# Crocodile robot from a construction kit

**Who and why**
- Children from eight, who build a robot and then program it on a tablet over Bluetooth.
- It stands on fixed legs, wags a curling tail, and snaps its jaw when its ultrasonic sensor notices something.
- Afterwards it comes apart, and its pieces build other models.

**Volume and cost**
- 40,000 a year.
- Factory cost: 24 euros at most, without cells and packaging.

**Size and mass**
- At most 550 mm long with the tail straight, and 600 g with cells.
- The box's tray takes no piece longer than 175 mm.

**Movement**
- The jaw opens through 40 degrees against 60 N mm at its hinge, about twice its own weight. One snap takes at most 1.2 s.
- The tail's root swings through 47 degrees in all, against 20 N mm of friction, at least once a second. The tail curls more toward its tip.
- The sensor notices a hand half a metre ahead.

**Supply**
- 4.5 V from AA cells (14.5 x 50.5 mm), changed without tools.

**Must fit the kits we already sell**
- Holes of 7.6 mm on a 10 mm grid, with a 7.48 mm waist halfway through a 10 mm piece.
- Cross-shaped bores, 6 mm across with 2 mm slots.
- Gears of module 1, 20 degrees.

**Safety and handling**
- A finger in the closing mouth feels no more than 5 N.
- A motor that is held still must not overheat (EN IEC 62115).
- Pieces hold to at least 15 N and come apart by hand at 75 N or less.
- Indoor use; no oil or grease where a child can touch it.

**The maker**
- A toy moulder with its own toolroom.
- Moulds may have side cores, but no unscrewing or collapsing ones.
- Closed units are put together by hand; there is no welding or gluing line.

The designer's answer:

**What the brief asks of the drives**

The jaw needs 60 N mm at its hinge and the tail 20 N mm at its root, plus whatever it takes to reverse the tail. Neither is much. The harder demands are the finger in the mouth, joints that hold yet part by hand, and pieces that remain useful in other models.

**Design decisions**

1. **A chassis of four frames.** The chassis is 250 mm long. One moulding of that length would not fit the 175 mm tray and would serve few other models. Three 50 mm frames and one 100 mm frame peg together instead, and a second 100 mm frame makes the upper jaw. The longest piece is the jaw's lever: 150 mm plus a 4.6 mm peg.

2. **The sensor hangs under the snout.** On the jaw it would look upward with every snap, and its cable would cross a hinge. The legs put the chassis's underside at 41.5 mm, so the 34 mm high sensor clears the table by 7.5 mm.

3. **The jaw is lifted by a crank and falls by its own weight.**
   - A connecting rod would also drive it shut. At stall the crank gives 0.285 N m, at least 0.5 N m at the hinge, which is 50 N on a finger 10 mm from it.
   - A see-saw lever avoids this. A crank pin presses its rear end down, and only the jaw's weight, about 30 N mm, shuts it: 30/10 = 3 N at the same place.

4. **Crank throw 10 mm, 30 mm behind the hinge.** The pin's centre runs 9.8 mm above the lever's middle, so the jaw opens to asin((10 + 9.8)/30) = 41.3 degrees and shuts fully.
   - The gear's 8.7 mm hole would reach only 38 degrees.
   - Its 12 mm hole would drive the jaw to 46.6 degrees, past the stop at 43.5 that keeps the eye out of the drive gears.

5. **Jaw drive 105 to 1.** The crank needs at most 0.55 x 60 = 33 N mm.
   - Three planetary stages (sun 16, planets 14, ring 44) give 3.75³ = 52.7. Alone they would give 36 N mm continuously, almost no margin.
   - A 20-tooth gear, an idler and a 40-tooth gear double this to 71 N mm, with 285 N mm at stall.
   - Three planets share each stage's load, about 3 N per tooth contact on the last ring at stall. The motor's output shaft then sees about 11 MPa in torsion.
   - The pin is overhung. In normal work its 3.4 N becomes about 10 N on the nearer journal, or 1.4 MPa over 1 mm of hole.

6. **The tail's motor never reverses.** A motor on the root itself would need reversing and position sensing, which the cost aim rules out. A crank pin in a fork needs neither.
   - Throw 8.7 mm at 20 mm from the pivot gives asin(8.7/20) = 25.8 degrees each way. Throw 8 would give 23.6, too little once play is taken off. Throw 10 would give 30, but raise the friction torque at the crank from 20 x 8.7/11.3 = 15.4 to 20 N mm.
   - A small motor with 40 to 1 gives 26 N mm continuously and 51 at stall. Reversing the tail is estimated to need 36 at most, friction included: throw 8 would need 25, and at the same speed the tail's inertia loads the crank 0.517/0.365 = 1.42 times as much (the peaks of the fork's ratio times its rate of change). The average (rms) grows from 11 to 16 at most, which the motor bears for good.

7. **Gears curl the tail.** A second motor out there would need a cable across the moving root. Instead, a 40-tooth gear stands still on the chassis and three 20-tooth gears follow it along the root. The next link turns twice as far as the root, so it heads 77 degrees to the side. The tip swings freely between stops.

8. **Joints that a child can part.** A plain round peg with 0.09 mm of interference would grip all round. Pegs and pins therefore bear on three narrow lands, so that the tube springs. Cross axles grip by two of their four ribs. Pegs and pins are estimated to part at 20 to 45 N.

9. **Three AA cells side by side.** In series they give 4.5 V in a box of 90 x 50 x 20 mm, whose lid slides back 2.8 mm and lifts off. The box lies on the upper rods, with its three sockets on top. Motor and sensor plugs are keyed differently.

**Making**

- **Rods, frames, connectors, battery box and sensor housing:** injection moulded ABS. It is stiff and cheap enough for the bulk of the kit. Most pieces part at half height, with 0.55 or 0.75 degrees of draft each way. Rods that differ only in colour share a mould.
- **Pins, axles and outer gears:** moulded acetal, which springs and runs dry on ABS. Pins with grooves near their ends part lengthwise, because these would lock in a mould that opens along the axis.
- **Motor cases, battery lid and curved plates:** moulded PC. The barrel's cap snaps on, since there is no welding line.
- **Inner gears:** planets and compound gears in PA6, the others in acetal, so that unlike plastics mesh everywhere except between the two compound gears. Gate scars are kept off the running faces.
- **Contacts:** stamped steel, nickel plated, with coiled springs at the minus poles.
- **Bought:** brushed motors without encoders (the tail's with a thermal cut-out on its can), steel spindles, transducers, sockets, leads with moulded plugs, and screws.

**Cables**

Both motors, the sensor and the battery box sit on the chassis, so no cable crosses a moving joint. The motor leads have a coiled length that takes up slack. The sensor's cable arches over the near side and runs forward under the chassis.

**Assembly**

1. The factory builds the two motors, the sensor and the battery box, and solders each lead before closing the housing.
2. The child pegs the frames together, then adds legs and sensor.
3. The tail is built separately and plugged on by its fixed gear.
4. The barrel motor goes on, then the jaw with its hinge posts, then the crank post.
5. The upper rods follow, then the box motor, whose shaft enters the tail's crank gear.
6. The battery box, cells, lid and plugs come last.

For service, the lid opens without tools. Screws open the box motor, sensor and battery box.

**Check against the brief**

| Target | Verdict |
|---|---|
| 550 mm long | met: 493 mm, from the sensor's brow to the tail's tip |
| 600 g | met: about 540 g by estimate |
| No piece over 175 mm | met: 154.6 mm |
| Jaw 40 degrees, 60 N mm | angle to be tested: 41.3 degrees without play, about 40 with the play of hinge and crank, whose axle needs a closer fit if it falls short; torque met: 33 N mm needed, 71 available |
| Snap in 1.2 s | met on fresh cells: 0.8 s unloaded, 0.9 s under full load |
| Tail 47 degrees | met: 51.6 degrees without play, and 2 x asin((8.7 - 0.45)/20) = 48.7 in a slow wag, with 0.25 mm to each side in the fork and 0.1 mm in each of the root's and the crank's bearings; throw 8 would leave only 44.4 |
| One wag a second | met on fresh cells: 1.67 unloaded, at least 1.67 x (1 - 16/51) = 1.15 with friction and the tail's inertia |
| Curl toward the tip | met: the second link turns twice as far as the root |
| Hand at half a metre | to be tested |
| Programmed over Bluetooth | not shown: a module is planned on the control board; link and app have to be worked out |
| 4.5 V, cells changed without tools | met: 3 x 1.5 V; the bay is 43.6 mm wide for 3 x 14.5, with 55 mm between contacts for 50.5 and a spring, and the lid slides off by hand |
| Fit with earlier kits | met: 7.6 mm holes on a 10 mm grid with a 7.48 mm waist, cross bores of 6 x 2 mm, gears of module 1 and 20 degrees |
| 5 N on a finger | met at rest: 3 N at 10 mm from the hinge, and 5 N only at 6 mm, where a finger no longer fits; the blow of a falling jaw is to be tested, and above 5 N the crank must lower it more slowly |
| Stalled motors | jaw motor to be tested: a resettable fuse cuts it off; tail motor to be tested: it takes only 1 W, but that is (51/26)², about four times the heat it bears for good. At about 10 W/m²K its can of 12 cm² would warm by 1/(10 x 0.0012) = 83 K, to over 100 °C, against 21 K at the 0.25 W that it bears; the cut-out on the can opens in between, at 70 °C |
| Parting at 15 to 75 N | one peg to be tested; missed where two or more are pulled straight at once, at up to 2 x 45 = 90 N for two and 4 x 45 = 180 N for the battery box's four: such pieces need less grip, or must be shown to rock apart |
| No grease within reach | to be tested: only the gears inside the motor cases are greased, but the box motor's case has two open slots of 4 x 1.2 mm, which must be closed if grease gets out |
| 24 euros | not costed; pieces, moulds and handwork have to be priced at 40,000 a year; served by shared moulds, ABS, dry plastic bearings and motors without encoders |
| No unscrewing or collapsing cores | no threads are moulded; that side cores reach every undercut is for the mould layouts to show |

**Weak spots still open**

- If a child forces the jaw shut at the top of its stroke, 20 N at the snout becomes 111 N on the crank pin (125/22.5). The pegs should come apart, but whether they do so before the crank's axle or pin breaks has still to be worked out.
- Moves are timed, so the jaw's resting position varies with the cells. The buyer has yet to say whether that will do.

**To change before release**

Behind the hinge the lever is driven downward. At stall its pin can press with 28 N at mid-stroke, and harder near dead centre. This finger trap needs testing, and a fixed guard that keeps fingers out and without which the jaw drive can't be built. That need is missed: the model that follows has no guard. The shape of this new moulding has still to be worked out. It must close the chassis's opening round the lever's rear end, which dips to 26 mm above the table, and the gaps between chassis and battery box. It must also clear the crank and its gear, and carry one of the drive's bearings, so that it can't be left out.

design.py (build123d, millimetres) builds the pieces and their assembly, and ends with product, the parts list, where each made piece names the folder of its shop programs. Its other words: bodies: what moves as one, the first standing still; joins: how the copies of a body hold; joints: a tree, each at 0 in the pose drawn; stops: copies that meet at the end of a range; loops: pins that close a linkage; couples: gears, screws, belts and cables; followers: pushed along until they touch; cables: drawn only; order: each copy with the way it comes from, and how far; show: about six seconds of the product at work; along: threaded on before the wire is fixed; yearly: how many are made in a year; spec: the ratings, loads, sizes and flows of such a product; drives: what moves each axis; tools: tool points with their payload. Part 1 of 3:

FILE: design.py
"""Crocodile robot, built from a construction kit: snapping jaw, curling tail, ultrasonic sensor."""
from collections import defaultdict
from contextlib import contextmanager
from functools import cache
from math import acos, asin, atan2, copysign, cos, degrees, hypot, pi, radians, sin, sqrt, tan

from build123d import *


# ---------------------------------------------------------------- the building system
PITCH = 10
HALF = PITCH / 2
ROD_W = 9.9  # leaves running room between neighbours
FLAT_T = 5
DRAFT, ROUND_DRAFT = 0.55, 0.75
SHUT_OFF = 4  # the lean of faces on which the halves of a mould shut
SCAR_ROOM = 0.5  # over the scar of a gate
SLOPE = tan(radians(DRAFT))
HOLE_D, MOUTH_D, MOUTH_H = 7.6, 8.4, 0.6
SOCKET_MOUTH_D = 8.1  # of blind holes and lugs
SEAT_L = 2.2  # the part of a peg, or of a hole in each half of the mould, that grips and has no draft
EASE = tan(radians(1))  # draft beside the seats
GRIP, AXLE_GRIP = 0.09, 0.05  # interference of the kit's push fits: of a peg's lands, and of a cross axle's two high ribs
# Pegs and pins bear on three narrow lands, so that the tube springs: they part at 20 to 45 N, in a child's hand
RELIEF_D, RELIEF_SHIFT = 8, 0.25  # the arcs between the lands, and how far off the axis their centres lie
# A cross axle bears on the tips of two ribs only, so that the hub springs: a child's hand pushes a gear on and pulls it off
RIB_EASE, RIB_PLAY = 0.15, 0.05  # how much less it measures across the other two ribs, and the play of each rib in its slot
RING, AXLE_BEAD = 0.12, 0.06  # on the diameter, of a through hole's waist and of an axle's bead, which have to snap past
WAIST_L, RAMP = 0.3, 0.2
BEAD_BACK, BEAD_L = 1, 0.4  # from an axle's tip
PLAY = 0.2  # running clearance, and the room left in a stack of mouldings
PEG_D, PEG_L, PEG_BORE = HOLE_D + GRIP, 4.6, 5.3
JOURNAL_D = HOLE_D - PLAY
END_HOLE_L = PEG_L + PLAY
LEAD_IN = 0.4
RING_D = 9.86  # the tube round each hole
POCKET_W, POCKET_WEB, POCKET_H = 7.8, 4, 2.5
PANEL_H = 0.2
FRAME_W = 5 * PITCH
COLLAR_D, RUNNING_LIP_D = 8, MOUTH_D - PLAY
ANCHOR_L, SHORT_ANCHOR_L = 6.2, 4.6  # each side of the collar
CROSS_D, CROSS_RIB, CROSS_SEAT = 6, 2, 3
STUD_HOLE_D, STUD_L, STUD_GRIP = 4, 9, 0.03
STUD_SLOT = (1, 4)  # width and depth: the stud's bead springs through a gear's boss
STUD_BEAD_D, STUD_MOUTH_D = 4.2, 4.3  # the bead catches just behind the bore's land, in its wider mouth
CRANK_PIN_L, CRANK_FLANGE_D, CRANK_FLANGES = 11.2, 9.6, (3.4, 2)  # the flange at the gear, and the one at the end
MOTOR_SHAFT_L = 27
CONVERTER_T = 2.5
BUTTON_D, BUTTON_T = 9.6, 2.5

# Gears of the kit: spur teeth at the back that run on as bevel teeth toward the face
MODULE, SMALL_Z, MEDIUM_Z, BACKLASH = 1, 20, 40, 0.2
PRESSURE_ANGLE = 20
GEAR_BACK, GEAR_FACE = PLAY, PITCH - PLAY
MEDIUM_FACE = 9.2  # thinner than a rod, so that it turns freely between two levels
MEDIUM_RING_R, MEDIUM_RING_H = 14.2, 0.3  # the smooth thrust ring on its face stands proud of the teeth
MEDIUM_WAIST = (GEAR_BACK + MEDIUM_FACE) / 2
MEDIUM_CROWN = [(GEAR_BACK, 1), (3.4, 1), (6.6, 0.91), (MEDIUM_FACE - MEDIUM_RING_H, 0.77)]  # height, scale of the teeth
SMALL_CROWN = [(GEAR_BACK, 1), (5, 1), (7.6, 0.93), (GEAR_FACE, 0.76)]
WEB_Z0, WEB_Z1 = 5.5, 7
MEDIUM_BACK_R, MEDIUM_FACE_R, MEDIUM_HUB_R = 16, 13, 5.6
SMALL_BACK_R, SMALL_FACE_R, SMALL_HUB_R = 7, 5.6, 4.2
GEAR_BOSS_D, GEAR_RIB = 6.8, 1.1
GEAR_GATE, GEAR_GATE_PAD_D = (9, 135), 2.2  # radius and angle of a sunk pad on a rib of the back, which takes the gate
GEAR_LAND = 2.6  # a gear's bores grip this far each way from the middle; their ends are wider, for the beads of pins and axles
THROW, SHORT_THROW = 10, 8.7  # radius of holes B, and of hole C
GEAR_HOLES = [(THROW, 0), (-THROW, 0), (0, 12), (0, -SHORT_THROW)]  # B, B, A, C

# Diagonal connector: legs and crests
SPAN, RISE = 40, 16.5
CONNECTOR_OUTLINE = [(0, 0.2), (4.6, 0.2), (27, RISE + 0.2), (SPAN, RISE + 0.2), (SPAN, RISE + 9.8), (31, RISE + 9.8), (24.5, 36.5), (5.5, 8.5), (0, 8.5)]
CONNECTOR_POCKET = [(5.4, 2.4), (26.6, RISE + 1.4), (34.8, RISE + 1.4), (34.8, RISE + 8.6), (30.3, RISE + 8.6), (24.5, 34.1), (5.4, 6)]
CONNECTOR_HOLE, CONNECTOR_WEB = (20.5, 20.5), 1.6
CONNECTOR_CORNER_R, CONNECTOR_ROOT_R = 1, 0.7  # where the flanges meet each other, and the web
CONNECTOR_RIB = (6.4, 1.2, -40)  # from the hole's boss to the lower flange: length, thickness, angle

# Curved plate: feet and brows. Three bands between four arcs (y, then front, middle and rear point in x, z)
PLATE_T, LUG_H, LUG_SPAN = 1.5, 5, 30
PLATE_ARCS = [(-10.6, (-14, -1), (14, -0.9), (43, -1)), (-8.1, (-22, 11.5), (12, 16.4), (43, 17.5)),
              (-3.7, (-32, 18), (8, 29.5), (43, 33)), (4, (-39, 25.5), (5, 44), (43, 49))]
PLATE_FRONT = [(-9.5, 0), (-18.5, 15), (-34.5, 26.5)]
PLATE_TOP = [(-34.5, 26.5), (5, 43.2), (38.5, 48)]
PLATE_REAR = [(38.5, 48), (39.8, 22), (38.5, 0)]
PLATE_PEGS, PLATE_PEG_TIP = [(-19, 29), (27, 42)], 9

ON_END = (Align.CENTER, Align.CENTER, Align.MIN)


def polar(r, angle):
    return r * cos(radians(angle)), r * sin(radians(angle))


def cells(n):
    """Centres of n holes in a row, the first at 0."""
    return [i * PITCH for i in range(n)]


def below(points):
    """(radius, z) points mirrored to the other side of z = 0."""
    return [(r, -z) for r, z in points[::-1]]


def turned(profile):
    """A body of revolution about z from (radius, z) points."""
    with BuildPart() as body:
        with BuildSketch(Plane.XZ):
            with BuildLine():
                Polyline(*profile, close=True)
            make_face()
        revolve(axis=Axis.Z)
    return body.part


def drafted(face, z0, z1, draft=DRAFT):
    """A face raised from z0 to z1, smaller at z1."""
    with BuildPart() as body:
        with BuildSketch(Plane.XY.offset(z0)):
            add(face)
        extrude(amount=z1 - z0, taper=draft)
    return body.part


def waisted(r, z, length=WAIST_L, depth=RING / 2):
    """A narrowing about z in a bore or a pin of radius r, as (radius, z) points."""
    return [(r, z - length / 2 - RAMP), (r - depth, z - length / 2), (r - depth, z + length / 2), (r, z + length / 2 + RAMP)]


def relieved(z):
    """Keeps a journal clear of the hole's waist."""
    return waisted(JOURNAL_D / 2, z, 1.4, PLAY / 2)


def bead(r, tip):
    """The bead and lead-in at an axle's tip, as (radius, z) points."""
    crest, start = r + AXLE_BEAD / 2, tip - BEAD_BACK
    return [(r, start - RAMP), (crest, start), (crest, start + BEAD_L), (r - LEAD_IN / 2, tip)]


def plain_tip(r, tip):
    return [(r, tip - LEAD_IN), (r - LEAD_IN / 2, tip)]


@cache
def pin_hole(length=PITCH, mouth=MOUTH_D):
    """The kit's hole, centred on the origin: a mouth at each end, a seat between and, if of full length, a waist for the pins' grooves."""
    step, r, m = length / 2 - MOUTH_H, HOLE_D / 2, mouth / 2
    bore = [(r, SEAT_L), (r + EASE * (step - SEAT_L), step)] if step > SEAT_L else [(r, step)]
    half = bore + [(m, step), (m + 0.03, length / 2 + 0.1), (0, length / 2 + 0.1)]
    return turned(below(half) + (waisted(r, 0) if length == PITCH else []) + half)


@cache
def socket(depth):
    """A blind hole for a peg or pin, from z = 0 downward, with its seat where the pin ends."""
    r, m, seat = HOLE_D / 2, SOCKET_MOUTH_D / 2, min(depth, ANCHOR_L - LEAD_IN)
    floor = [(r - EASE * (depth - seat), -depth)] if depth > seat else []
    return turned([(0, -depth), *floor, (r, -seat), (r, SEAT_L - seat), (r + EASE * (seat - SEAT_L - MOUTH_H), -MOUTH_H), (m, -MOUTH_H), (m + 0.03, 0.1), (0, 0.1)])


@cache
def land_reliefs(root, tip, lead_in=LEAD_IN):
    """Taken off a peg or a pin's end between two heights, this leaves its three lands."""
    r, shoulder = RELIEF_D / 2, tip - copysign(lead_in, tip)
    lobe = turned([(0, root), (r + 1.1 * SLOPE * abs(shoulder - root), root), (r, shoulder), (r - lead_in / 2, tip), (0, tip)])
    with BuildPart() as kept:
        add(post(PITCH, root, tip))
        for angle in (0, 120, 240):
            with Locations(Location(polar(RELIEF_SHIFT, angle), angle)):
                add(lobe, mode=Mode.INTERSECT)
    with BuildPart() as reliefs:
        add(post(PITCH, root, tip))
        add(kept.part, mode=Mode.SUBTRACT)
    return reliefs.part


@cache
def peg(length=PEG_L, root=0.3):
    """The kit's hollow peg, standing on z = 0. It holds by friction alone: a side core can't form a bead on it."""
    r, b, seat = PEG_D / 2, PEG_BORE / 2, length - LEAD_IN - SEAT_L
    with BuildPart() as body:
        with Locations(Rot(Z=90)):  # on a rod's end, one land lies on the parting line
            add(turned([(b, -root), (r + EASE * (seat + root), -root), (r, seat), *plain_tip(r, length), (b + 0.1, length)]))
            add(land_reliefs(-root, length), mode=Mode.SUBTRACT)
    return body.part


@cache
def ribbed_peg():
    """A peg for a parting line, standing on z = 0: a disc on two crossed ribs, the first of them along x"""
    with BuildPart() as body:
        with BuildSketch(Plane.XY.offset(-0.5)):
            add(cross(PEG_D - 0.02, 1.4))
        extrude(amount=PEG_L - 0.5)
        add(turned([(0, PEG_L - 1.8), (PEG_D / 2, PEG_L - 1.8), (PEG_D / 2, PEG_L - 0.4), (PEG_D / 2 - 0.3, PEG_L - 0.1), (0, PEG_L)]))
        add(land_reliefs(-0.5, PEG_L), mode=Mode.SUBTRACT)
    return body.part


@cache
def web_pockets(height=PITCH):
    """The four pockets that core a rod out between two holes."""
    depth = min(POCKET_H, height / 2 - 0.8)
    with BuildPart() as pockets:
        with BuildSketch(Plane.XY.offset(height / 2)):
            Rectangle(HALF, POCKET_W)
            Rectangle(HALF, POCKET_WEB, mode=Mode.SUBTRACT)
            with Locations((-HALF, 0), (HALF, 0)):
                Circle(RING_D / 2, mode=Mode.SUBTRACT)
        extrude(amount=-depth, taper=1)
        mirror(about=Plane.XY)
    return pockets.part


def end_of(x, way, y=0):
    """The place of a peg or socket on an end face of a rod."""
    return Location((x, y, 0), (0, 90 * way, 0))


def rod(n, rounded=False, height=PITCH, end_holes=False):
    with BuildPart() as body:
        with BuildSketch():
            with Locations(((n - 1) * HALF, 0)):
                if rounded:
                    SlotCenterToCenter((n - 1) * PITCH, ROD_W)
                else:
                    Rectangle(n * PITCH, ROD_W)
        extrude(amount=height / 2, both=True, taper=ROUND_DRAFT if rounded else DRAFT)
        crossed = cells(n)[::n - 1] if end_holes else []  # holes that meet a socket have its smaller mouth
        for x in cells(n):
            with Locations((x, 0)):
                add(pin_hole(height, mouth=SOCKET_MOUTH_D if x in crossed else MOUTH_D), mode=Mode.SUBTRACT)
        with Locations([(x + HALF, 0) for x in cells(n - 1)]):
            add(web_pockets(height), mode=Mode.SUBTRACT)
        if end_holes:
            with Locations(rod_ends(n)):
                add(socket(END_HOLE_L), mode=Mode.SUBTRACT)
    return body.part


def rod_ends(n):
    return [end_of(-HALF, -1), end_of(n * PITCH - HALF, 1)]


@cache
def make_rod_11():
    return rod(11)


@cache
def make_rod_5():
    return rod(5, end_holes=True)


@cache
def make_round_rod_3():
    return rod(3, rounded=True)


@cache
def make_round_rod_7():
    return rod(7, rounded=True)


@cache
def make_flat_rod():
    return rod(7, rounded=True, height=FLAT_T)


def side_holes(n):
    return [Location((x, 0, 0), (90, 0, 0)) for x in cells(n)[1::2]]


def dual_rod(n):
    """Holes from above and from the side in turn, and a peg at the front end."""
    with BuildPart() as body:
        with BuildSketch():
            with Locations(((n - 1) * HALF, 0)):
                Rectangle(n * PITCH, ROD_W)
        extrude(amount=HALF, both=True, taper=DRAFT)
        for way in (1, -1):
            with BuildSketch(Plane.XY.offset(way * HALF)):
                with Locations([(x, 0) for x in cells(n)[1::2]]):
                    Rectangle(3 * HALF, POCKET_W)
                with Locations([(x, 0) for x in cells(n)[::2]]):
                    Circle(RING_D / 2, mode=Mode.SUBTRACT)
            extrude(amount=-way * POCKET_H, taper=1, mode=Mode.SUBTRACT)
        with Locations(side_holes(n)):
            Cylinder(RING_D / 2, POCKET_W + 1)
            add(pin_hole(), mode=Mode.SUBTRACT)
        with Locations([(x, 0) for x in cells(n)[::2]]):
            add(pin_hole(), mode=Mode.SUBTRACT)
        with Locations(end_of(-HALF, -1)):
            add(peg())
    return body.part


@cache
def make_long_dual_rod():
    return dual_rod(15)


@cache
def make_dual_rod_5():
    return dual_rod(5)


@cache
def make_dual_rod_3():
    return dual_rod(3)


CROSS_ROD_SOCKET = PITCH - 0.2


@cache
def make_cross_rod():
    """Three cells long: a hole across the middle and a socket in each end."""
    with BuildPart() as body:
        with BuildSketch():
            with Locations((PITCH, 0)):
                Rectangle(3 * PITCH, ROD_W)
        extrude(amount=HALF, both=True, taper=DRAFT)
        for way in (1, -1):
            with BuildSketch(Plane.XY.offset(way * HALF)):
                with Locations((PITCH, 0)):
                    Rectangle(3 * PITCH - 2, POCKET_W)
                    Circle(RING_D / 2, mode=Mode.SUBTRACT)
            extrude(amount=-way * PANEL_H, taper=5, mode=Mode.SUBTRACT)
        with Locations((PITCH, 0)):
            add(pin_hole(), mode=Mode.SUBTRACT)
        with Locations(rod_ends(3)):
            add(socket(CROSS_ROD_SOCKET), mode=Mode.SUBTRACT)
    return body.part


RAILS = (-2 * PITCH, 2 * PITCH)


def frame(n):
    """Five holes wide and n long, from x = 0; pegs at the front corners, sockets at the rear ones."""
    length, across = n * PITCH, [y - 2 * PITCH for y in cells(5)]
    ends = (HALF, length - HALF)
    with BuildPart() as body:
        with BuildSketch():
            with Locations((length / 2, 0)):
                Rectangle(length, FRAME_W)
        extrude(amount=HALF, both=True, taper=DRAFT)
        for way in (1, -1):
            with BuildSketch(Plane.XY.offset(way * HALF)):
                with Locations((length / 2, 0)):
                    Rectangle(length - 2 * PITCH + 0.1, FRAME_W - 2 * PITCH + 0.1)
            extrude(amount=-way * HALF, taper=DRAFT, mode=Mode.SUBTRACT)
        with Locations([(x + HALF, y) for x in cells(n) for y in RAILS] + [(x, y) for x in ends for y in across[1:-1]]):
            add(pin_hole(), mode=Mode.SUBTRACT)
        with Locations([(x + PITCH, y) for x in cells(n - 1) for y in RAILS]):
            add(web_pockets(), mode=Mode.SUBTRACT)
        with Locations([Pos(x, y) * Rot(Z=90) for x in ends for y in (-HALF, HALF)]):
            add(web_pockets(), mode=Mode.SUBTRACT)
        with Locations([end_of(0, -1, y) for y in RAILS]):
            add(peg())
        with Locations([end_of(length, 1, y) for y in RAILS]):
            add(socket(END_HOLE_L), mode=Mode.SUBTRACT)
    return body.part


@cache
def make_square_frame():
    return frame(5)


@cache
def make_short_frame():
    return frame(10)


@cache
def make_angle_converter():
    """A cube with a hole, and a peg square to it."""
    with BuildPart() as body:
        with BuildSketch():
            Rectangle(PITCH, ROD_W)
        extrude(amount=HALF, both=True, taper=DRAFT)
        add(pin_hole(), mode=Mode.SUBTRACT)
        with Locations(end_of(-HALF, -1)):
            add(peg())
    return body.part


@cache
def make_two_to_one_converter():
    with BuildPart() as body:
        with BuildSketch():
            SlotCenterToCenter(PITCH, ROD_W)
        extrude(amount=-CONVERTER_T, taper=DRAFT)
        with Locations((-HALF, 0), (HALF, 0), Location((0, 0, -CONVERTER_T), (180, 0, 0))):
            add(peg())
    return body.part


CONNECTOR_EYES = [Pos(0, 0, HALF), Pos(SPAN, 0, RISE + HALF)]
CONNECTOR_CROSS = Location((CONNECTOR_HOLE[0], 0, CONNECTOR_HOLE[1]), (90, 0, 0))


@cache
def make_diagonal_connector():
    """Two upright eyes, joined by a peaked I-beam with a hole across it."""
    with BuildPart() as body:
        with BuildSketch(Plane.XZ) as side:
            Polygon(*CONNECTOR_OUTLINE, align=None)
            fillet(side.vertices().sort_by(Axis.Y)[-1], 1.5)
        extrude(amount=ROD_W / 2 - 0.25, both=True, taper=DRAFT)
        with BuildPart(mode=Mode.SUBTRACT) as pockets:
            with BuildSketch(Plane.XZ.offset(HALF)) as pocket:
                Polygon(*CONNECTOR_POCKET, align=None)
                fillet(pocket.vertices(), CONNECTOR_CORNER_R)
            extrude(amount=CONNECTOR_WEB / 2 - HALF, taper=1)
            fillet(pockets.edges().group_by(Axis.Y)[-1], CONNECTOR_ROOT_R)
            mirror(about=Plane.XZ)
        with BuildSketch(Plane.XZ):
            with Locations(CONNECTOR_HOLE):
                Circle(HALF)
        extrude(amount=HALF, both=True, taper=DRAFT)
        with BuildSketch(Plane.XZ):
            with Locations(Location(CONNECTOR_HOLE, CONNECTOR_RIB[2])):
                Rectangle(*CONNECTOR_RIB[:2], align=(Align.MIN, Align.CENTER))
        extrude(amount=ROD_W / 2 - 0.4, both=True, taper=DRAFT)
        with Locations(CONNECTOR_EYES):
            Cylinder(ROD_W / 2, PITCH)
        with Locations(*CONNECTOR_EYES, CONNECTOR_CROSS):
            add(pin_hole(), mode=Mode.SUBTRACT)
    return body.part


def plate_bands(depth):
    """The plate's three bands, each running on inward by depth."""
    arcs = [Edge.make_three_point_arc(*[(x, y, z) for x, z in points]) for y, *points in PLATE_ARCS]
    return [Solid.extrude(Face.make_surface_from_curves(a, b), (0, depth, 0)) for a, b in zip(arcs, arcs[1:])]


PLATE_LUGS = [Pos(x, 0, LUG_H / 2) for x in (0, LUG_SPAN)]
LUG_MOUTH = (7.6, 2.6)
# The rear lug's hole is a short slot. It takes up the scatter between two pins, and its sides still grip the pin
LUG_FLOAT, LUG_SLOT_W = 0.5, 7.5


@cache
def make_left_plate():
    """Lugs at the bottom edge, pegs at the top, both on the hollow side (+y)."""
    with BuildPart() as inside:
        add(plate_bands(3 * PITCH))
    with BuildPart() as fittings:
        with BuildSketch():
            with Locations((0, 0), (LUG_SPAN, 0)):
                Circle(HALF)
                Polygon((-HALF, 0), (-HALF - 0.2, -PITCH - 2), (HALF + 0.2, -PITCH - 2), (HALF, 0), align=None)
        extrude(amount=LUG_H + 1)
        split(bisect_by=Plane((0, -HALF, LUG_H), z_dir=(0, EASE, 1)), keep=Keep.BOTTOM)
        with BuildSketch(Plane.XZ.offset(-PLATE_PEG_TIP)):
            with Locations(PLATE_PEGS):
                Circle(HOLE_D / 2)
        extrude(amount=PLATE_PEG_TIP + 3, taper=-1)
        add(inside.part, mode=Mode.INTERSECT)
    with BuildPart() as body:
        add(plate_bands(PLATE_T))
        with BuildSketch(Plane.XZ):
            with BuildLine():
                for arc in (PLATE_FRONT, PLATE_TOP, PLATE_REAR):
                    ThreePointArc(*arc)
                Line(PLATE_REAR[-1], PLATE_FRONT[0])
            make_face()
        extrude(amount=2 * PITCH, both=True, mode=Mode.INTERSECT)
        add(fittings.part)
        with BuildSketch(Plane.XZ.offset(3)):
            with Locations(PLATE_PEGS):
                Circle(PEG_BORE / 2 + 0.15)
        extrude(amount=-PLATE_PEG_TIP - 4, taper=DRAFT, mode=Mode.SUBTRACT)
        with BuildSketch(Plane.XZ.offset(HALF)):
            with Locations((0, LUG_H / 2), (LUG_SPAN, LUG_H / 2)):
                Rectangle(*LUG_MOUTH)
        extrude(amount=HALF + 2, taper=-1, mode=Mode.SUBTRACT)
        with Locations(PLATE_LUGS[0]):
            add(pin_hole(LUG_H, mouth=SOCKET_MOUTH_D), mode=Mode.SUBTRACT)
        for z, width, height in ((0, SOCKET_MOUTH_D, MOUTH_H), (0, LUG_SLOT_W, LUG_H), (LUG_H - MOUTH_H, SOCKET_MOUTH_D, MOUTH_H + 0.1)):
            with BuildSketch(Plane.XY.offset(z)):
                with Locations((LUG_SPAN, 0)):
                    SlotCenterToCenter(LUG_FLOAT, width)
            extrude(amount=height, mode=Mode.SUBTRACT)
        with BuildSketch(Plane.XY.offset(LUG_H - MOUTH_H)):  # the upper mouths are open toward the core
            for x, more in ((0, 0), (LUG_SPAN, LUG_FLOAT)):
                with Locations((x, 0)):
                    Trapezoid(SOCKET_MOUTH_D + 0.4 + more, HALF + 1, 88, rotation=180, align=(Align.CENTER, Align.MAX))
        extrude(amount=MOUTH_H, mode=Mode.SUBTRACT)
    return body.part


@cache
def make_right_plate():
    with BuildPart() as body:
        mirror(make_left_plate(), Plane.XZ)
    return body.part


# ---------------------------------------------------------------- gears, pins and axles
@cache
def gear_outline(module, teeth, backlash, shift=0, addendum=1, dedendum=1.25, flare=0):
    """Involute teeth, the first on +x; flare widens their feet by so many degrees."""
    angle, pitch_r = radians(PRESSURE_ANGLE), module * teeth / 2
    base, tip, root = pitch_r * cos(angle), pitch_r + module * (addendum + shift), pitch_r - module * (dedendum - shift)
    thickness = module * (pi / 2 + 2 * shift * tan(angle)) - backlash / 2

    def half_angle(r):
        at_r = acos(min(base / r, 1))
        return degrees(thickness / (2 * pitch_r) + tan(angle) - angle - tan(at_r) + at_r)

    start = max(base, root)
    flank = (start, (start + tip) / 2, tip)
    edges = []
    for k in range(teeth):
        mid, following = 360 * k / teeth, 360 * (k + 1) / teeth
        up, down = [polar(r, mid - half_angle(r)) for r in flank], [polar(r, mid + half_angle(r)) for r in flank[::-1]]
        foot = half_angle(root) + flare * (root < base)
        floor = [polar(root, mid + foot), polar(root, following - foot)]
        gap = [down[-1], *floor, polar(start, following - half_angle(start))] if root < base else floor
        edges += [Edge.make_three_point_arc(*up), Edge.make_line(up[-1], down[0]), Edge.make_three_point_arc(*down)]
        edges += [Edge.make_line(a, b) for a, b in zip(gap, gap[1:])]
    return Face(Wire(edges))


@cache
def cross(diameter, rib, core=0):
    """The section of the kit's axles and of their bores."""
    with BuildSketch() as section:
        Rectangle(diameter + 1, rib)
        Rectangle(rib, diameter + 1)
        Circle(diameter / 2, mode=Mode.INTERSECT)
        if core:
            Circle(core / 2)
    return section.sketch


@cache
def cross_socket(depth):
    """A bore for a cross axle: a seat that grips from z = 0, then draft to z = depth."""
    more = 2 * SLOPE * (depth - CROSS_SEAT) * 1.1
    wires = [Pos(Z=z) * cross(CROSS_D + d, CROSS_RIB + d, STUD_HOLE_D + d).face().outer_wire() for z, d in ((0, 0), (CROSS_SEAT, 0), (depth, more))]
    return Solid.make_loft(wires, ruled=True)


def gear_waist(z):
    """A gear's bores open both ways from here."""
    return [Pos(Z=z), Location((0, 0, z), (180, 0, 0))]


@cache
def gear_bore():
    """Half of a gear's cross bore, from its waist outward."""
    with BuildPart() as bore:
        with BuildSketch():
            add(cross(CROSS_D, CROSS_RIB, STUD_HOLE_D))
        extrude(amount=GEAR_LAND)
        with BuildSketch(Plane.XY.offset(GEAR_LAND)):
            add(cross(CROSS_D + RING, CROSS_RIB + RING / 2, STUD_MOUTH_D))
        extrude(amount=HALF - GEAR_LAND)
    return bore.part


def crowned(teeth, crown, turn=0):
    outline = gear_outline(MODULE, teeth, BACKLASH, flare=0.8).outer_wire().rotate(Axis.Z, turn)
    return Solid.make_loft([Pos(Z=z) * outline.scale(factor, about=(0, 0, 0)) for z, factor in crown], ruled=True)


def gear_boss(r):
    return turned([(0, GEAR_BACK), (r - 0.1, GEAR_BACK), (r, (WEB_Z0 + WEB_Z1) / 2), (r - 0.1, MEDIUM_FACE), (0, MEDIUM_FACE)])


@cache
def make_medium_gear():
    with BuildPart() as body:
        add(crowned(MEDIUM_Z, MEDIUM_CROWN))
        with BuildSketch(Plane.XY.offset(MEDIUM_FACE - MEDIUM_RING_H)):
            Circle(MEDIUM_RING_R)
        extrude(amount=MEDIUM_RING_H, taper=5)
        with BuildSketch(Plane.XY.offset(GEAR_BACK)):
            Circle(MEDIUM_BACK_R)
        extrude(amount=WEB_Z0 - GEAR_BACK, taper=3, mode=Mode.SUBTRACT)
        with BuildSketch(Plane.XY.offset(WEB_Z1)):
            Circle(MEDIUM_FACE_R)
        extrude(amount=MEDIUM_FACE - WEB_Z1, mode=Mode.SUBTRACT)
        add(gear_boss(MEDIUM_HUB_R))
        with Locations(GEAR_HOLES):
            add(gear_boss(GEAR_BOSS_D / 2))
        with BuildSketch(Plane.XY.offset(WEB_Z0)):
            for turn in (0, 45, 90, 135):
                Rectangle(2 * MEDIUM_BACK_R + 1, GEAR_RIB, rotation=turn)
        extrude(amount=-3)
        with Locations(polar(*GEAR_GATE)):
            add(post(GEAR_GATE_PAD_D, WEB_Z0, GEAR_BACK + SCAR_ROOM))
        with BuildSketch(Plane.XY.offset(MEDIUM_FACE)):
            with PolarLocations(3.9, 4, 45):
                RegularPolygon(1.3, 3, rotation=180)
        extrude(amount=-POCKET_H, mode=Mode.SUBTRACT)
        with Locations(gear_waist(MEDIUM_WAIST)):
            add(gear_bore(), mode=Mode.SUBTRACT)
        with Locations([(x, y, MEDIUM_WAIST) for x, y in GEAR_HOLES]):
            half = [(STUD_HOLE_D / 2, GEAR_LAND), (STUD_MOUTH_D / 2, GEAR_LAND + RAMP), (STUD_MOUTH_D / 2, HALF), (0, HALF)]
            add(turned(below(half) + half), mode=Mode.SUBTRACT)
    return body.part


SMALL_TOOTH_TURN = 180 / SMALL_Z  # its cross points at the gaps


@cache
def make_small_gear():
    with BuildPart() as body:
        add(crowned(SMALL_Z, SMALL_CROWN, SMALL_TOOTH_TURN))
        add(turned([(SMALL_HUB_R, 0), (SMALL_BACK_R, 0), (SMALL_BACK_R - 0.3, WEB_Z0), (SMALL_HUB_R + 0.3, WEB_Z0)]), mode=Mode.SUBTRACT)
        add(turned([(SMALL_HUB_R + 0.1, WEB_Z1 + 1), (SMALL_FACE_R - 0.1, WEB_Z1 + 1), (SMALL_FACE_R, PITCH), (SMALL_HUB_R, PITCH)]), mode=Mode.SUBTRACT)
        with Locations(gear_waist(HALF)):
            add(gear_bore(), mode=Mode.SUBTRACT)
    return body.part


COLLAR_H = MOUTH_H - 0.1  # each side: it never holds two pieces apart
COLLAR = [(COLLAR_D / 2, COLLAR_H), (PEG_D / 2, COLLAR_H)]
GROOVE = (WAIST_L + PLAY, RING)  # length and depth: the hole's waist lies free in it


def pin_end(length):
    """The pressed end of a pin from its collar to its tip, as (radius, z) points."""
    r = PEG_D / 2
    return COLLAR + (waisted(r, HALF, *GROOVE) if length > HALF else []) + plain_tip(r, length)


def cup(mouth, floor):
    """The cored hollow of a pin's end."""
    return [(PEG_BORE / 2 + 0.1, mouth), (PEG_BORE / 2 - 0.05, floor), (0, floor)]


def landed(profile, *tips):
    """A turned pin with lands on its pressed ends, which reach to the given heights."""
    with BuildPart() as body:
        add(turned(profile))
        for tip in tips:
            add(land_reliefs(copysign(COLLAR_H, tip), tip), mode=Mode.SUBTRACT)
    return body.part


def anchor_pin(length):
    half = pin_end(length) + cup(length, MOUTH_H)
    return landed(below(half) + half, -length, length)


@cache
def make_anchor_pin():
    return anchor_pin(ANCHOR_L)


@cache
def make_short_anchor_pin():
    return anchor_pin(SHORT_ANCHOR_L)


@cache
def make_button_pin():
    """A peg above z = 0 with a flat head below."""
    r = BUTTON_D / 2
    return landed([(0, -BUTTON_T), (r - LEAD_IN, -BUTTON_T), (r - 0.05, LEAD_IN - BUTTON_T), (r, 0), (COLLAR_D / 2, 0), *pin_end(PEG_L), *cup(PEG_L, -1)], PEG_L)


JOINT_SLOT, JOINT_TOP, JOINT_LIP_W = (2.2, 8.8), 10.6, 4.8
JOINT_LIP_Z, JOINT_RAMP = 10, 35  # the lip's crest, and the angle of its back to the axis


@cache
def make_joint_pin():
    """Pressed in below its collar. Above, a rod turns on it, kept by a lip on each of two springy halves; their ramps let go under a firm pull."""
    top, r, lip = JOINT_TOP, JOURNAL_D / 2, RUNNING_LIP_D / 2
    foot = JOINT_LIP_Z - (lip - r) / tan(radians(JOINT_RAMP))
    upper = [(COLLAR_D / 2, MOUTH_H + PLAY), (r, MOUTH_H + PLAY), *relieved(HALF + PLAY), (r, top)]
    with BuildPart() as body:
        add(turned([(r - 0.3, foot), (r, foot), (lip, JOINT_LIP_Z), (lip, JOINT_LIP_Z + 0.1), (r, top), (r - 0.3, top)]))
        Box(PITCH, JOINT_LIP_W, 2 * top + 1, mode=Mode.INTERSECT)
        add(landed(below(pin_end(ANCHOR_L) + cup(ANCHOR_L, MOUTH_H)) + upper + cup(top, MOUTH_H), -ANCHOR_L))
        with Locations((0, 0, top)):
            Box(JOINT_SLOT[0], PITCH, 2 * JOINT_SLOT[1], mode=Mode.SUBTRACT)
    return body.part


PIVOT_L, PIVOT_WAIST = 15.5, 12.1  # from the collar to the tip, and to the waist of the hole that it runs in


@cache
def make_pivot_pin():
    """Pressed through an eye below its collar; the plain journal above steadies a pivot."""
    end, r = PITCH - PLAY, JOURNAL_D / 2
    journal = [COLLAR[0], (r, COLLAR_H), *relieved(PIVOT_WAIST), *plain_tip(r, PIVOT_L)]
    return landed(below(pin_end(end) + cup(end, MOUTH_H)) + journal + [(PEG_BORE / 2 + 0.1, PIVOT_L), (PEG_BORE / 2 - 0.1, MOUTH_H), (0, MOUTH_H)], -end)


STUD_BORE = [(1, GEAR_BACK + STUD_L), (0.9, GEAR_BACK + 3), (0, GEAR_BACK + 3)]


def with_stud(profile, *tips):
    """A pin of the given profile, with the thin, slit stud for a gear's pin hole on top."""
    r, tip = (STUD_HOLE_D + STUD_GRIP) / 2, GEAR_BACK + STUD_L
    catch, crest = MEDIUM_WAIST + GEAR_LAND + 0.05, STUD_BEAD_D / 2
    stud = [(r, GEAR_BACK), (r, catch), (crest, catch + RAMP), (crest, tip - BEAD_BACK), (r - LEAD_IN / 2, tip)]
    with BuildPart() as body:
        add(landed([*profile, *stud, *STUD_BORE], *tips))
        with Locations((0, 0, tip)):
            Box(STUD_SLOT[0], PITCH, 2 * STUD_SLOT[1], mode=Mode.SUBTRACT)
    return body.part


@cache
def make_shaft_plug():
    """Fixes a gear to a rod: a peg below z = 0, a stud above."""
    return with_stud(below(pin_end(PEG_L) + cup(PEG_L, 1)) + [(COLLAR_D / 2, GEAR_BACK)], -PEG_L)


@cache
def make_crank_pin():
    """A spool below z = 0, whose flanges bear on the two rims of a rod, with a stud for the gear above."""
    r, flange, end = PEG_D / 2, CRANK_FLANGE_D / 2, GEAR_BACK - CRANK_PIN_L
    upper, lower = GEAR_BACK - CRANK_FLANGES[0], end + CRANK_FLANGES[1]
    return with_stud([(0, -1.4), (2.1, -1.4), (2.3, end), (flange - 0.2, end), (flange, end + 0.2), (flange, lower), (r, lower + 0.2),
                      (r, upper - 0.2), (flange, upper), (flange, GEAR_BACK - 0.2), (flange - 0.2, GEAR_BACK)])


def cross_length(z0, z1, tips, diameter=CROSS_D + AXLE_GRIP):
    """A length of cross axle, its high ribs along y, off the parting line; tips: the form of its lower and its upper end."""
    r, rib = diameter / 2, CROSS_RIB - RIB_PLAY
    with BuildPart() as body:
        with BuildSketch(Plane.XY.offset(z0)):
            add(cross(diameter - RIB_EASE, rib))
            Rectangle(rib, diameter + 1)
        extrude(amount=z1 - z0)
        add(turned([(0, z0), *below(tips[0](r, -z0)), *tips[1](r, z1), (0, z1)]), mode=Mode.INTERSECT)
    return body.part


@cache
def make_shaft_pin():
    """Turns in a rod below z = 0, with its flange at the lower end, and carries a gear above."""
    r, end = JOURNAL_D / 2, -PITCH
    with BuildPart() as body:
        add(turned([*cup(end, -1.4)[::-1], (RUNNING_LIP_D / 2, end), (RUNNING_LIP_D / 2, end + 0.5), (r, end + 0.5), *relieved(-HALF), (r, GEAR_BACK), (0, GEAR_BACK)]))
        add(cross_length(-1, GEAR_FACE - 0.2, (plain_tip, bead)))
    return body.part


@cache
def make_axle():
    """30 long: two journal discs, with ribs between them and a gear seat beyond each."""
    with BuildPart() as body:
        add(cross_length(-3 * HALF + PLAY, 3 * HALF - PLAY, (bead, bead)))
        add(cross_length(-HALF + 0.6, HALF - 0.6, (plain_tip, plain_tip), JOURNAL_D - PLAY))
        with Locations((0, 0, -HALF + 0.7), (0, 0, HALF - 0.7)):
            Cylinder(JOURNAL_D / 2, 1.4 + 2 * GEAR_BACK)
    return body.part


@cache
def make_motor_shaft():
    """The gear sits on its first 10 mm; two journal discs run in a rod over the next 10; the end is pressed into the motor's socket."""
    with BuildPart() as body:
        add(cross_length(-PITCH + PLAY, MOTOR_SHAFT_L - PITCH + PLAY, (bead, plain_tip)))
        add(cross_length(0.6, PITCH - 1, (plain_tip, plain_tip), JOURNAL_D - PLAY))
        with Locations((0, 0, -GEAR_BACK), (0, 0, PITCH - 2.6)):
            Cylinder(JOURNAL_D / 2, 2, align=ON_END)
    return body.part


@cache
def make_hinge_pin():
    """A 30 mm tube, tight in the jaw lever and free in the posts"""
    r, end = JOURNAL_D / 2, 3 * HALF - PLAY
    half = [*waisted(PEG_D / 2, 0, *GROOVE)[2:], (PEG_D / 2, 3.4), (r, HALF - 0.2), (r - 0.16, end - LEAD_IN), (r - 0.16 - LEAD_IN / 2, end), (2.55, end), (2.3, MOUTH_H), (0, MOUTH_H)]
    with BuildPart() as body:
        add(turned(below(half) + half))
        for way in (1, -1):
            add(land_reliefs(way * COLLAR_H, way * HALF, 0.1), mode=Mode.SUBTRACT)
    return body.part


# ---------------------------------------------------------------- what the closed units share
WALL = 1.6
FINE_MODULE, FINE_BACKLASH = 0.5, 0.12
PINION_GRIP, SHAFT_FLAT = 0.015, 0.3  # a pinion is driven by the flat; the grip strains it by 1 % at most
SCREW_D, SCREW_L, SCREW_HEAD = 2.2, 9.5, (4.2, 1.8)
PILOT_D, PC_PILOT_D, SCREW_CLEAR_D, HEAD_ROOM_D = 1.7, 1.8, 2.5, 4.7  # pilots at their floor, in ABS and in PC
PILOT_BOSS_D, HEAD_BOSS_D = 5, 7
SOCKET_DEPTH = 7.6  # of the motors' output sockets
BOARD_T = 1.6


def rounded_rectangle(x0, x1, width, radius):
    with BuildSketch() as outline:
        with Locations(((x0 + x1) / 2, 0)):
            RectangleRounded(x1 - x0, width, radius)
    return outline.sketch


def post(d, z0, z1):
    """A round boss or core pin: d across at its tip z1, thicker toward its root z0."""
    return turned([(0, z0), (d / 2 + SLOPE * abs(z1 - z0) * 1.1, z0), (d / 2, z1), (0, z1)])


def flatted(diameter, across):
    """The section of a small motor, its flats facing x."""
    with BuildSketch() as section:
        Circle(diameter / 2)
        Rectangle(across, diameter + 1, mode=Mode.INTERSECT)
    return section.sketch


@cache
def make_screw():
    head_r, head_h = SCREW_HEAD[0] / 2, SCREW_HEAD[1]
    return turned([(0, -SCREW_L), (0.2, -SCREW_L), (SCREW_D / 2, 0.8 * SCREW_D - SCREW_L), (SCREW_D / 2, 0), (head_r, 0), (head_r, 1.06), (1.4, head_h), (0, head_h)])


CAN_WALL, CAN_END = 0.8, 2


def motor_can(size, boss, end_boss, tabs):
    """The still part of a brushed motor: its face on z = 0, its shaft along +z."""
    diameter, across, length, shaft = size
    with BuildPart() as body:
        with BuildSketch():
            add(flatted(diameter, across))
        extrude(amount=-length)
        Cylinder(boss[0] / 2, boss[1], align=ON_END)
        with Locations((0, 0, -length - end_boss[1])):
            Cylinder(end_boss[0] / 2, end_boss[1], align=ON_END)
        with Locations(tabs):
            Box(1.6, 1.6, 0.4)
        with Locations((0, 0, 1 - length)):
            Cylinder(shaft / 2 + 0.02, length + boss[1], align=ON_END, mode=Mode.SUBTRACT)
        with Locations((0, 0, -length / 2)):
            Cylinder(across / 2 - CAN_WALL, length - 2 * CAN_END, mode=Mode.SUBTRACT)
    return body.part


def motor_rotor(size, reach, flat_from):
    """Shaft with a flat toward +x, commutator and wound armature"""
    across, length, shaft = size[1:]
    s, iron, rear, front = shaft / 2, across / 2 - CAN_WALL - 0.3, CAN_END + 0.1 - length, -CAN_END - 0.1
    with BuildPart() as body:
        add(turned([(0, 1.05 - length), (s, 1.05 - length), (s, rear), (s + 0.8, rear), (s + 0.8, rear + 4), (iron - 2, rear + 4), (iron, rear + 6),
                    (iron, front - 2.5), (iron - 2, front - 0.5), (s + 0.8, front - 0.5), (s + 0.8, front), (s, front), (s, reach - 0.2), (s - 0.2, reach), (0, reach)]))
        with Locations((s - SHAFT_FLAT, 0, flat_from)):
            Box(shaft, shaft, reach, align=(Align.MIN, Align.CENTER, Align.MIN), mode=Mode.SUBTRACT)
    return body.part


def pinion(outline, width, shaft):
    """A small gear that is pressed on a motor's shaft, up to the end of its flat."""
    r = (shaft - PINION_GRIP) / 2
    with BuildSketch() as bore:
        Circle(r)
        with Locations((shaft / 2 - SHAFT_FLAT, 0)):
            Rectangle(shaft, shaft, align=(Align.MIN, Align.CENTER), mode=Mode.SUBTRACT)
    with BuildPart() as body:
        with BuildSketch():
            add(outline)
            add(bore.sketch, mode=Mode.SUBTRACT)
        extrude(amount=width)
    return body.part


LEAD_BORE, LEAD_NECK_D, LEAD_FLANGE_D, LEAD_FLANGE_T = 2.6, 3.6, 4.6, 0.8


@cache
def make_lead_grommet():
    """Moulded on a motor's twin lead. The wall stands in its groove, the outside on z = 0"""
    bore, neck, flange, inside = LEAD_BORE / 2, LEAD_NECK_D / 2, LEAD_FLANGE_D / 2, WALL + 0.1
    return turned([(bore, -LEAD_FLANGE_T), (flange, -LEAD_FLANGE_T), (flange, 0), (neck, 0), (neck, inside), (flange, inside),
                   (neck - 0.1, inside + LEAD_FLANGE_T), (bore, inside + LEAD_FLANGE_T)])


# ---------------------------------------------------------------- box motor, 40 to 1: origin under its output socket
BOX_X0, BOX_X1, BOX_W, BOX_H, BOX_R = -15, 35, 30, 30, 4
BOX_SEAM, BOX_EDGE_R, BOX_DRAFT = 10.5, 1.2, 0.7
BOX_PEGS = [(PITCH, 0), (-PITCH, 0), (0, PITCH), (0, -PITCH), (3 * PITCH, 0)]
BOX_TOP_PEG_L = 5.5
BOX_SIDE_PEGS = [Location((x, -BOX_W / 2, BOX_H / 2), (90, 0, 0)) for x in (0, 2 * PITCH)]
BOX_DOME_D, BOX_DOME_H = 17, 0.6
BOX_SCREWS = [(BOX_X0 + BOX_R, BOX_R - BOX_W / 2), (BOX_X1 - BOX_R, BOX_W / 2 - BOX_R)]
BOX_DOWELS = [(x, -y) for x, y in BOX_SCREWS]
BOX_DOWEL_D, BOX_DOWEL_L, BOX_HEAD_SEAT = 2.2, 2, 8
BOX_DOWEL_PLAY, BOX_DOWEL_FLOAT = 0.06, 0.5  # the rear dowel locates the halves; the front one stands in a slot that points at it
BOX_LEAD = Location((23, BOX_W / 2, BOX_SEAM - LEAD_NECK_D / 2), (90, 0, 0))  # the notch for the lead
BOX_SLOTS, BOX_SLOT = (-2, 14), (4, 1.2)  # in the seam, beside the lead
# The gear train inside
PINION_Z, WHEEL_Z, STAGE_Z, OUTPUT_Z, SHIFT = 9, 30, 10, 40, 0.35
BOX_RATIO = WHEEL_Z / PINION_Z * WHEEL_Z / STAGE_Z * OUTPUT_Z / STAGE_Z
WHEEL_T, OUTPUT_T, STAGE_T, FIRST_WHEEL_Z, WHEEL_STEP = 2, 2.6, 2.7, 3.3, 2.3
PINION_LEVEL = FIRST_WHEEL_Z - 0.3
SPINDLE_D, SPINDLE_L, SPINDLE_Z, SPINDLE_BOSS_D = 1.5, 14, 1, 3.7
HUB_D, HUB_JOURNAL_D = 9, 8
HUB_PLAY, SPINDLE_PLAY, CRADLE_PLAY = 0.1, 0.08, 0.04  # close, to keep the fine teeth in mesh
HUB_RESTS = [polar(7, angle) for angle in (120, 195, 270)]  # posts under the output wheel, away from the next one
CRADLE_RIB = ((20.95, 6.75), (1.3, 5.5))  # place and size of the rib that keeps the motor off the first wheel
TAIL_MOTOR = (15.5, 12, 18.6, 1.5)  # FF-030: across the round, across the flats, length, shaft
TAIL_MOTOR_AT, TAIL_MOTOR_FACE, TAIL_SHAFT_L = (26, 0), 8.5, 5.6
TAIL_MOTOR_TABS = [(x, -TAIL_MOTOR[0] / 2 - 0.3, -14.5) for x in (-1.4, 1.4)]
CUT_OUT, CUT_OUT_AT = (2, 4, 10), (-TAIL_MOTOR[1] / 2 - 0.9, -1, -8.5)  # size and place of the thermal cut-out, on the flat toward the output gear


def centres(teeth_a, teeth_b, module=FINE_MODULE):
    return module * (teeth_a + teeth_b) / 2


def bearing_to(a, b):
    """The direction from a to b, in degrees."""
    return degrees(atan2(b[1] - a[1], b[0] - a[0]))


def reached(start, length, angle):
    dx, dy = polar(length, angle)
    return start[0] + dx, start[1] + dy


def spindle_places():
    first = reached(TAIL_MOTOR_AT, centres(PINION_Z, WHEEL_Z), 210)
    far, a, b = hypot(*first), centres(STAGE_Z, OUTPUT_Z), centres(STAGE_Z, WHEEL_Z)
    return first, polar(a, bearing_to((0, 0), first) + degrees(acos((far ** 2 + a ** 2 - b ** 2) / (2 * far * a))))


SPINDLES = spindle_places()
WHEEL_LEVELS = [FIRST_WHEEL_Z + i * WHEEL_STEP for i in range(3)]


def box_shell(outer_z, inner_z):
    """An open half of the case, from the seam to outer_z."""
    with BuildPart() as body:
        add(drafted(rounded_rectangle(BOX_X0, BOX_X1, BOX_W, BOX_R), BOX_SEAM, outer_z, BOX_DRAFT))
        fillet(body.edges().filter_by_position(Axis.Z, outer_z - 0.01, outer_z + 0.01), BOX_EDGE_R)
        with BuildPart(mode=Mode.SUBTRACT) as room:
            add(drafted(rounded_rectangle(BOX_X0 + WALL, BOX_X1 - WALL, BOX_W - 2 * WALL, BOX_R - WALL), BOX_SEAM, inner_z, BOX_DRAFT))
            fillet(room.edges().filter_by_position(Axis.Z, inner_z - 0.01, inner_z + 0.01), WALL / 2)
    return body.part

@cache
def make_box_lower_case():
    with BuildPart() as body:
        add(box_shell(0, WALL))
        with Locations(BOX_SCREWS):
            add(post(HEAD_BOSS_D, 1, BOX_SEAM))
        with Locations(BOX_DOWELS):
            add(post(PILOT_BOSS_D + 0.4, 1, BOX_SEAM))
            r, tip = BOX_DOWEL_D / 2, BOX_SEAM + BOX_DOWEL_L
            add(turned([(0, BOX_SEAM), (r + SLOPE * BOX_DOWEL_L, BOX_SEAM), *plain_tip(r, tip), (0, tip)]))
            add(post(2.6, -1, BOX_SEAM - WALL), mode=Mode.SUBTRACT)
        for spindle, level in zip(SPINDLES, WHEEL_LEVELS):
            with Locations(spindle):
                add(post(SPINDLE_BOSS_D, 1, level - 0.1))
                add(post(SPINDLE_D + 0.01, level, SPINDLE_Z), mode=Mode.SUBTRACT)
        with Locations(HUB_RESTS):
            add(post(2, 1, WHEEL_LEVELS[2] - 0.1))
        with BuildSketch(Plane.XY.offset(1)):  # ribs on which the motor stands, and which centre its front end
            with Locations(CRADLE_RIB[0]):
                Rectangle(*CRADLE_RIB[1])
            with Locations([(BOX_X1 - 3.3, y) for y in (-3, 3)]):
                Rectangle(4.6, 1.3)
            with Locations([(TAIL_MOTOR_AT[0] + 0.9, y) for y in (-9.6, 9.6)]):
                Rectangle(1.3, 8.6)
        extrude(amount=BOX_SEAM - 1, taper=DRAFT)
        with BuildSketch(Plane.XY.offset(TAIL_MOTOR_FACE)):
            with Locations(TAIL_MOTOR_AT):
                add(flatted(TAIL_MOTOR[0] + CRADLE_PLAY, TAIL_MOTOR[1] + CRADLE_PLAY))
        extrude(amount=BOX_SEAM, mode=Mode.SUBTRACT)
        with Locations([Location((x, y, 0), (180, 0, 0)) for x, y in BOX_PEGS]):
            add(peg())
        with Locations(BOX_SCREWS):
            add(post(HEAD_ROOM_D, -1, BOX_HEAD_SEAT), mode=Mode.SUBTRACT)
            add(post(SCREW_CLEAR_D, BOX_HEAD_SEAT - 0.1, BOX_SEAM + 0.1), mode=Mode.SUBTRACT)
        Cylinder((HUB_JOURNAL_D + HUB_PLAY) / 2, 2 * WALL + 1, mode=Mode.SUBTRACT)
        with Locations([(x, BOX_W / 2, BOX_SEAM) for x in BOX_SLOTS]):
            Box(BOX_SLOT[0], 2 * WALL + 1, 2 * BOX_SLOT[1], mode=Mode.SUBTRACT)
        with Locations(TAIL_MOTOR_AT):  # the pinion can't slip past this
            add(post(2.4, 1, PINION_LEVEL - 0.4))
        with BuildSketch(Plane(BOX_LEAD)):
            with Locations((0, LEAD_NECK_D / 2)):
                SlotCenterToCenter(LEAD_NECK_D, LEAD_NECK_D, rotation=90)
        extrude(amount=WALL + 0.5, both=True, mode=Mode.SUBTRACT)
    return body.part


@cache
def make_box_upper_case():
    ceiling, motor_end = BOX_H - WALL, TAIL_MOTOR_FACE + TAIL_MOTOR[2] + PLAY
    with BuildPart() as body:
        add(box_shell(BOX_H, ceiling))
        with Locations((TAIL_MOTOR_AT[0] - 1, 0)):
            add(turned([(0, BOX_H - 0.5), (BOX_DOME_D / 2, BOX_H - 0.5), (BOX_DOME_D / 2, BOX_H), (BOX_DOME_D / 2 - 1, BOX_H + BOX_DOME_H), (0, BOX_H + BOX_DOME_H)]))
        with Locations(BOX_SCREWS + BOX_DOWELS):
            add(post(PILOT_BOSS_D + 0.4, ceiling + 0.5, BOX_SEAM))
        with Locations(BOX_SCREWS):
            add(post(PC_PILOT_D, BOX_SEAM - 0.1, BOX_HEAD_SEAT + SCREW_L + 1.5), mode=Mode.SUBTRACT)
        with BuildSketch(Plane.XY.offset(BOX_SEAM)):  # the dowels' size where they stand, narrower above
            with Locations(BOX_DOWELS[0]):
                SlotCenterToCenter(BOX_DOWEL_FLOAT, BOX_DOWEL_D + BOX_DOWEL_PLAY, rotation=bearing_to(*BOX_DOWELS))
            with Locations(BOX_DOWELS[1]):
                Circle((BOX_DOWEL_D + BOX_DOWEL_PLAY) / 2)
        extrude(amount=PITCH, taper=DRAFT, mode=Mode.SUBTRACT)
        with BuildSketch(Plane.XY.offset(ceiling + 0.5)):  # the pocket for the motor's end
            with Locations((TAIL_MOTOR_AT[0] + 0.3, 0)):
                RectangleRounded(TAIL_MOTOR[1] + 3, TAIL_MOTOR[0] + 2.6, 4)
        extrude(amount=motor_end - 2.8 - ceiling - 0.5, taper=DRAFT)
        for spindle, level in zip(SPINDLES, WHEEL_LEVELS):  # posts that keep spindles and gears down
            tip = level + WHEEL_T + STAGE_T + PLAY
            with Locations(spindle):
                add(post(SPINDLE_BOSS_D, ceiling + 0.5, tip))
                add(post(SPINDLE_D + 0.01, tip - 0.1, SPINDLE_Z + SPINDLE_L + 0.3), mode=Mode.SUBTRACT)
        with BuildSketch(Plane.XY.offset(motor_end)):
            with Locations(TAIL_MOTOR_AT):
                add(flatted(TAIL_MOTOR[0] + PLAY / 2, TAIL_MOTOR[1] + PLAY / 2))
        extrude(amount=-HALF, taper=-ROUND_DRAFT, mode=Mode.SUBTRACT)
        with BuildSketch(Plane.XY.offset(motor_end)):
            with Locations(TAIL_MOTOR_AT):
                add(flatted(TAIL_MOTOR[0] - 2, TAIL_MOTOR[1] - 2))
        extrude(amount=1.4, taper=ROUND_DRAFT, mode=Mode.SUBTRACT)
        with Locations([(x, y, BOX_H) for x, y in BOX_PEGS]):
            add(peg(BOX_TOP_PEG_L))
        with Locations(BOX_SIDE_PEGS):
            add(peg())
        with Locations((0, 0, BOX_H)):
            Cylinder((HUB_JOURNAL_D + HUB_PLAY) / 2, 2 * WALL + 1, mode=Mode.SUBTRACT)
    return body.part


def fine_pinion(teeth):
    return gear_outline(FINE_MODULE, teeth, FINE_BACKLASH, SHIFT, addendum=0.8)


def fine_wheel(teeth):
    return gear_outline(FINE_MODULE, teeth, FINE_BACKLASH, -SHIFT)


@cache
def make_motor_pinion():
    return pinion(fine_pinion(PINION_Z), STAGE_T, TAIL_MOTOR[3])


@cache
def make_compound_gear():
    with BuildPart() as body:
        with BuildSketch():
            add(fine_wheel(WHEEL_Z))
        extrude(amount=WHEEL_T)
        with BuildSketch(Plane.XY.offset(WHEEL_T)):
            add(fine_pinion(STAGE_Z))
        extrude(amount=STAGE_T)
        Cylinder((SPINDLE_D + SPINDLE_PLAY) / 2, WHEEL_T + STAGE_T, align=ON_END, mode=Mode.SUBTRACT)
    return body.part


OUTPUT_ENDS = (0.2, BOX_H - 0.6)


@cache
def make_output_gear():
    """The yellow hub, with a cross socket at each end. It is slim below its wheel, where the second compound gear passes."""
    low, high = OUTPUT_ENDS
    hub, journal, wheel = HUB_D / 2, HUB_JOURNAL_D / 2, WHEEL_LEVELS[2]
    with BuildPart() as body:
        add(turned([(0, low), (journal, low), (journal, WALL + PLAY), (journal + 0.07, wheel), (hub + 0.3, wheel),
                    (hub + 0.05, BOX_H - WALL - PLAY), (journal, BOX_H - WALL - PLAY), (journal, high), (0, high)]))
        with BuildSketch(Plane.XY.offset(wheel)):
            add(fine_wheel(OUTPUT_Z))
        extrude(amount=OUTPUT_T)
        with Locations(Location((0, 0, SOCKET_DEPTH), (180, 0, 0)), Pos(Z=BOX_H - SOCKET_DEPTH)):
            add(cross_socket(SOCKET_DEPTH), mode=Mode.SUBTRACT)
        add(turned([(0, HALF), (1.85, HALF), (1.7, BOX_H / 2), (1.85, BOX_H - HALF), (0, BOX_H - HALF)]), mode=Mode.SUBTRACT)
    return body.part


@cache
def make_spindle():
    r = SPINDLE_D / 2
    return turned([(0, 0), (r - 0.15, 0), (r, 0.15), (r, SPINDLE_L - 0.15), (r - 0.15, SPINDLE_L), (0, SPINDLE_L)])


@cache
def make_tail_motor():
    """Bought with a thermal cut-out on its can, wired between a tab and its brush."""
    with BuildPart() as body:
        add(motor_can(TAIL_MOTOR, (4.5, 1), (5, 1.2), TAIL_MOTOR_TABS))
        with Locations(CUT_OUT_AT):
            Box(*CUT_OUT)
    return body.part


@cache
def make_tail_rotor():
    return motor_rotor(TAIL_MOTOR, TAIL_SHAFT_L, TAIL_MOTOR_FACE - PINION_LEVEL - STAGE_T)


# ---------------------------------------------------------------- barrel motor, 53 to 1: its output face on z = 0, the body below
BARREL_R, BARREL_L, CAP_L = 15, 40, 10
BARREL_QUARTER = [(15, 0), (14.9, 5), (13.3, 5.7), (13.1, 8.2), (11.3, 8.9), (11.1, 11.1), (8.9, 11.3), (8.2, 13.1), (5.7, 13.3), (5, 15)]
BARREL_PEG_Z = (-15, -35)
BARREL_END_PEGS = [polar(PITCH, a) for a in (0, 90, 180, 270)]
TONGUE_W, NOTCH_W, TONGUE_END = 9.6, 11.6, -28
HOOK_W, HOOK_Z, BARB = 4, (-26, -23.5), 0.6
CAP_BOSS_D, CAP_BOSS_H = 13, 0.8  # over the motor's end bearing
CAP_LEAD = Pos(4, -8.2, -BARREL_L - CAP_L)
# The planetary stages inside
SUN_Z, PLANET_Z, RING_Z, STAGES = 16, 14, 44, 3
STAGE_RATIO = 1 + RING_Z / SUN_Z
ORBIT = centres(SUN_Z, PLANET_Z)
PLANET_ANGLES = (0, 120, 240)
RING_R, RING_LAND, STAGE_L, FIRST_STAGE_Z = 12.7, 1.4, 4.6, -6.4
KEY_W, KEY_R = 3, 13.4
CARRIER_D, CARRIER_T, PLANET_PIN_D, SUN_T = 20, 1.2, 2.4, 3
# A collar on each pin and a recess in the middle keep the carrier off the gate scars of planets and sun, which are turned toward it
PLANET_COLLAR_D, CARRIER_RECESS_D = 3.2, 6
PLANET_T = SUN_T - SCAR_ROOM
OUTPUT_HUB_D = 8.4
CARRIER_FLAT = 0.5  # in the rim: it keeps the gate's scar off the ring's land
MOTOR_PLATE_Z, MOTOR_PLATE_T = FIRST_STAGE_Z - STAGES * STAGE_L, 1.8
SUN_LEVEL = MOTOR_PLATE_Z + 0.1
JAW_MOTOR, JAW_MOTOR_BOSS, JAW_END_BOSS = (20.1, 15.1, 25, 2), (6.15, 1.7), (10, 2.3)  # FA-130
JAW_MOTOR_FACE, JAW_SHAFT_L = MOTOR_PLATE_Z - MOTOR_PLATE_T, 5.4
JAW_MOTOR_TABS = [(-JAW_MOTOR[1] / 2 - 0.7, y, -22) for y in (-3, 3)]


def barrel_outline():
    right = [(x, -y) for x, y in BARREL_QUARTER[:0:-1]] + BARREL_QUARTER
    with BuildSketch() as outline:
        Polygon(*right, *[(-x, -y) for x, y in right], align=None)
    return outline.sketch


def keyed(radius, more=0):
    """A circle with the two keys that keep rings and motor plate from turning."""
    with BuildSketch() as outline:
        Circle(radius + more)
        Rectangle(2 * (KEY_R + more), KEY_W + 2 * more)
    return outline.sketch
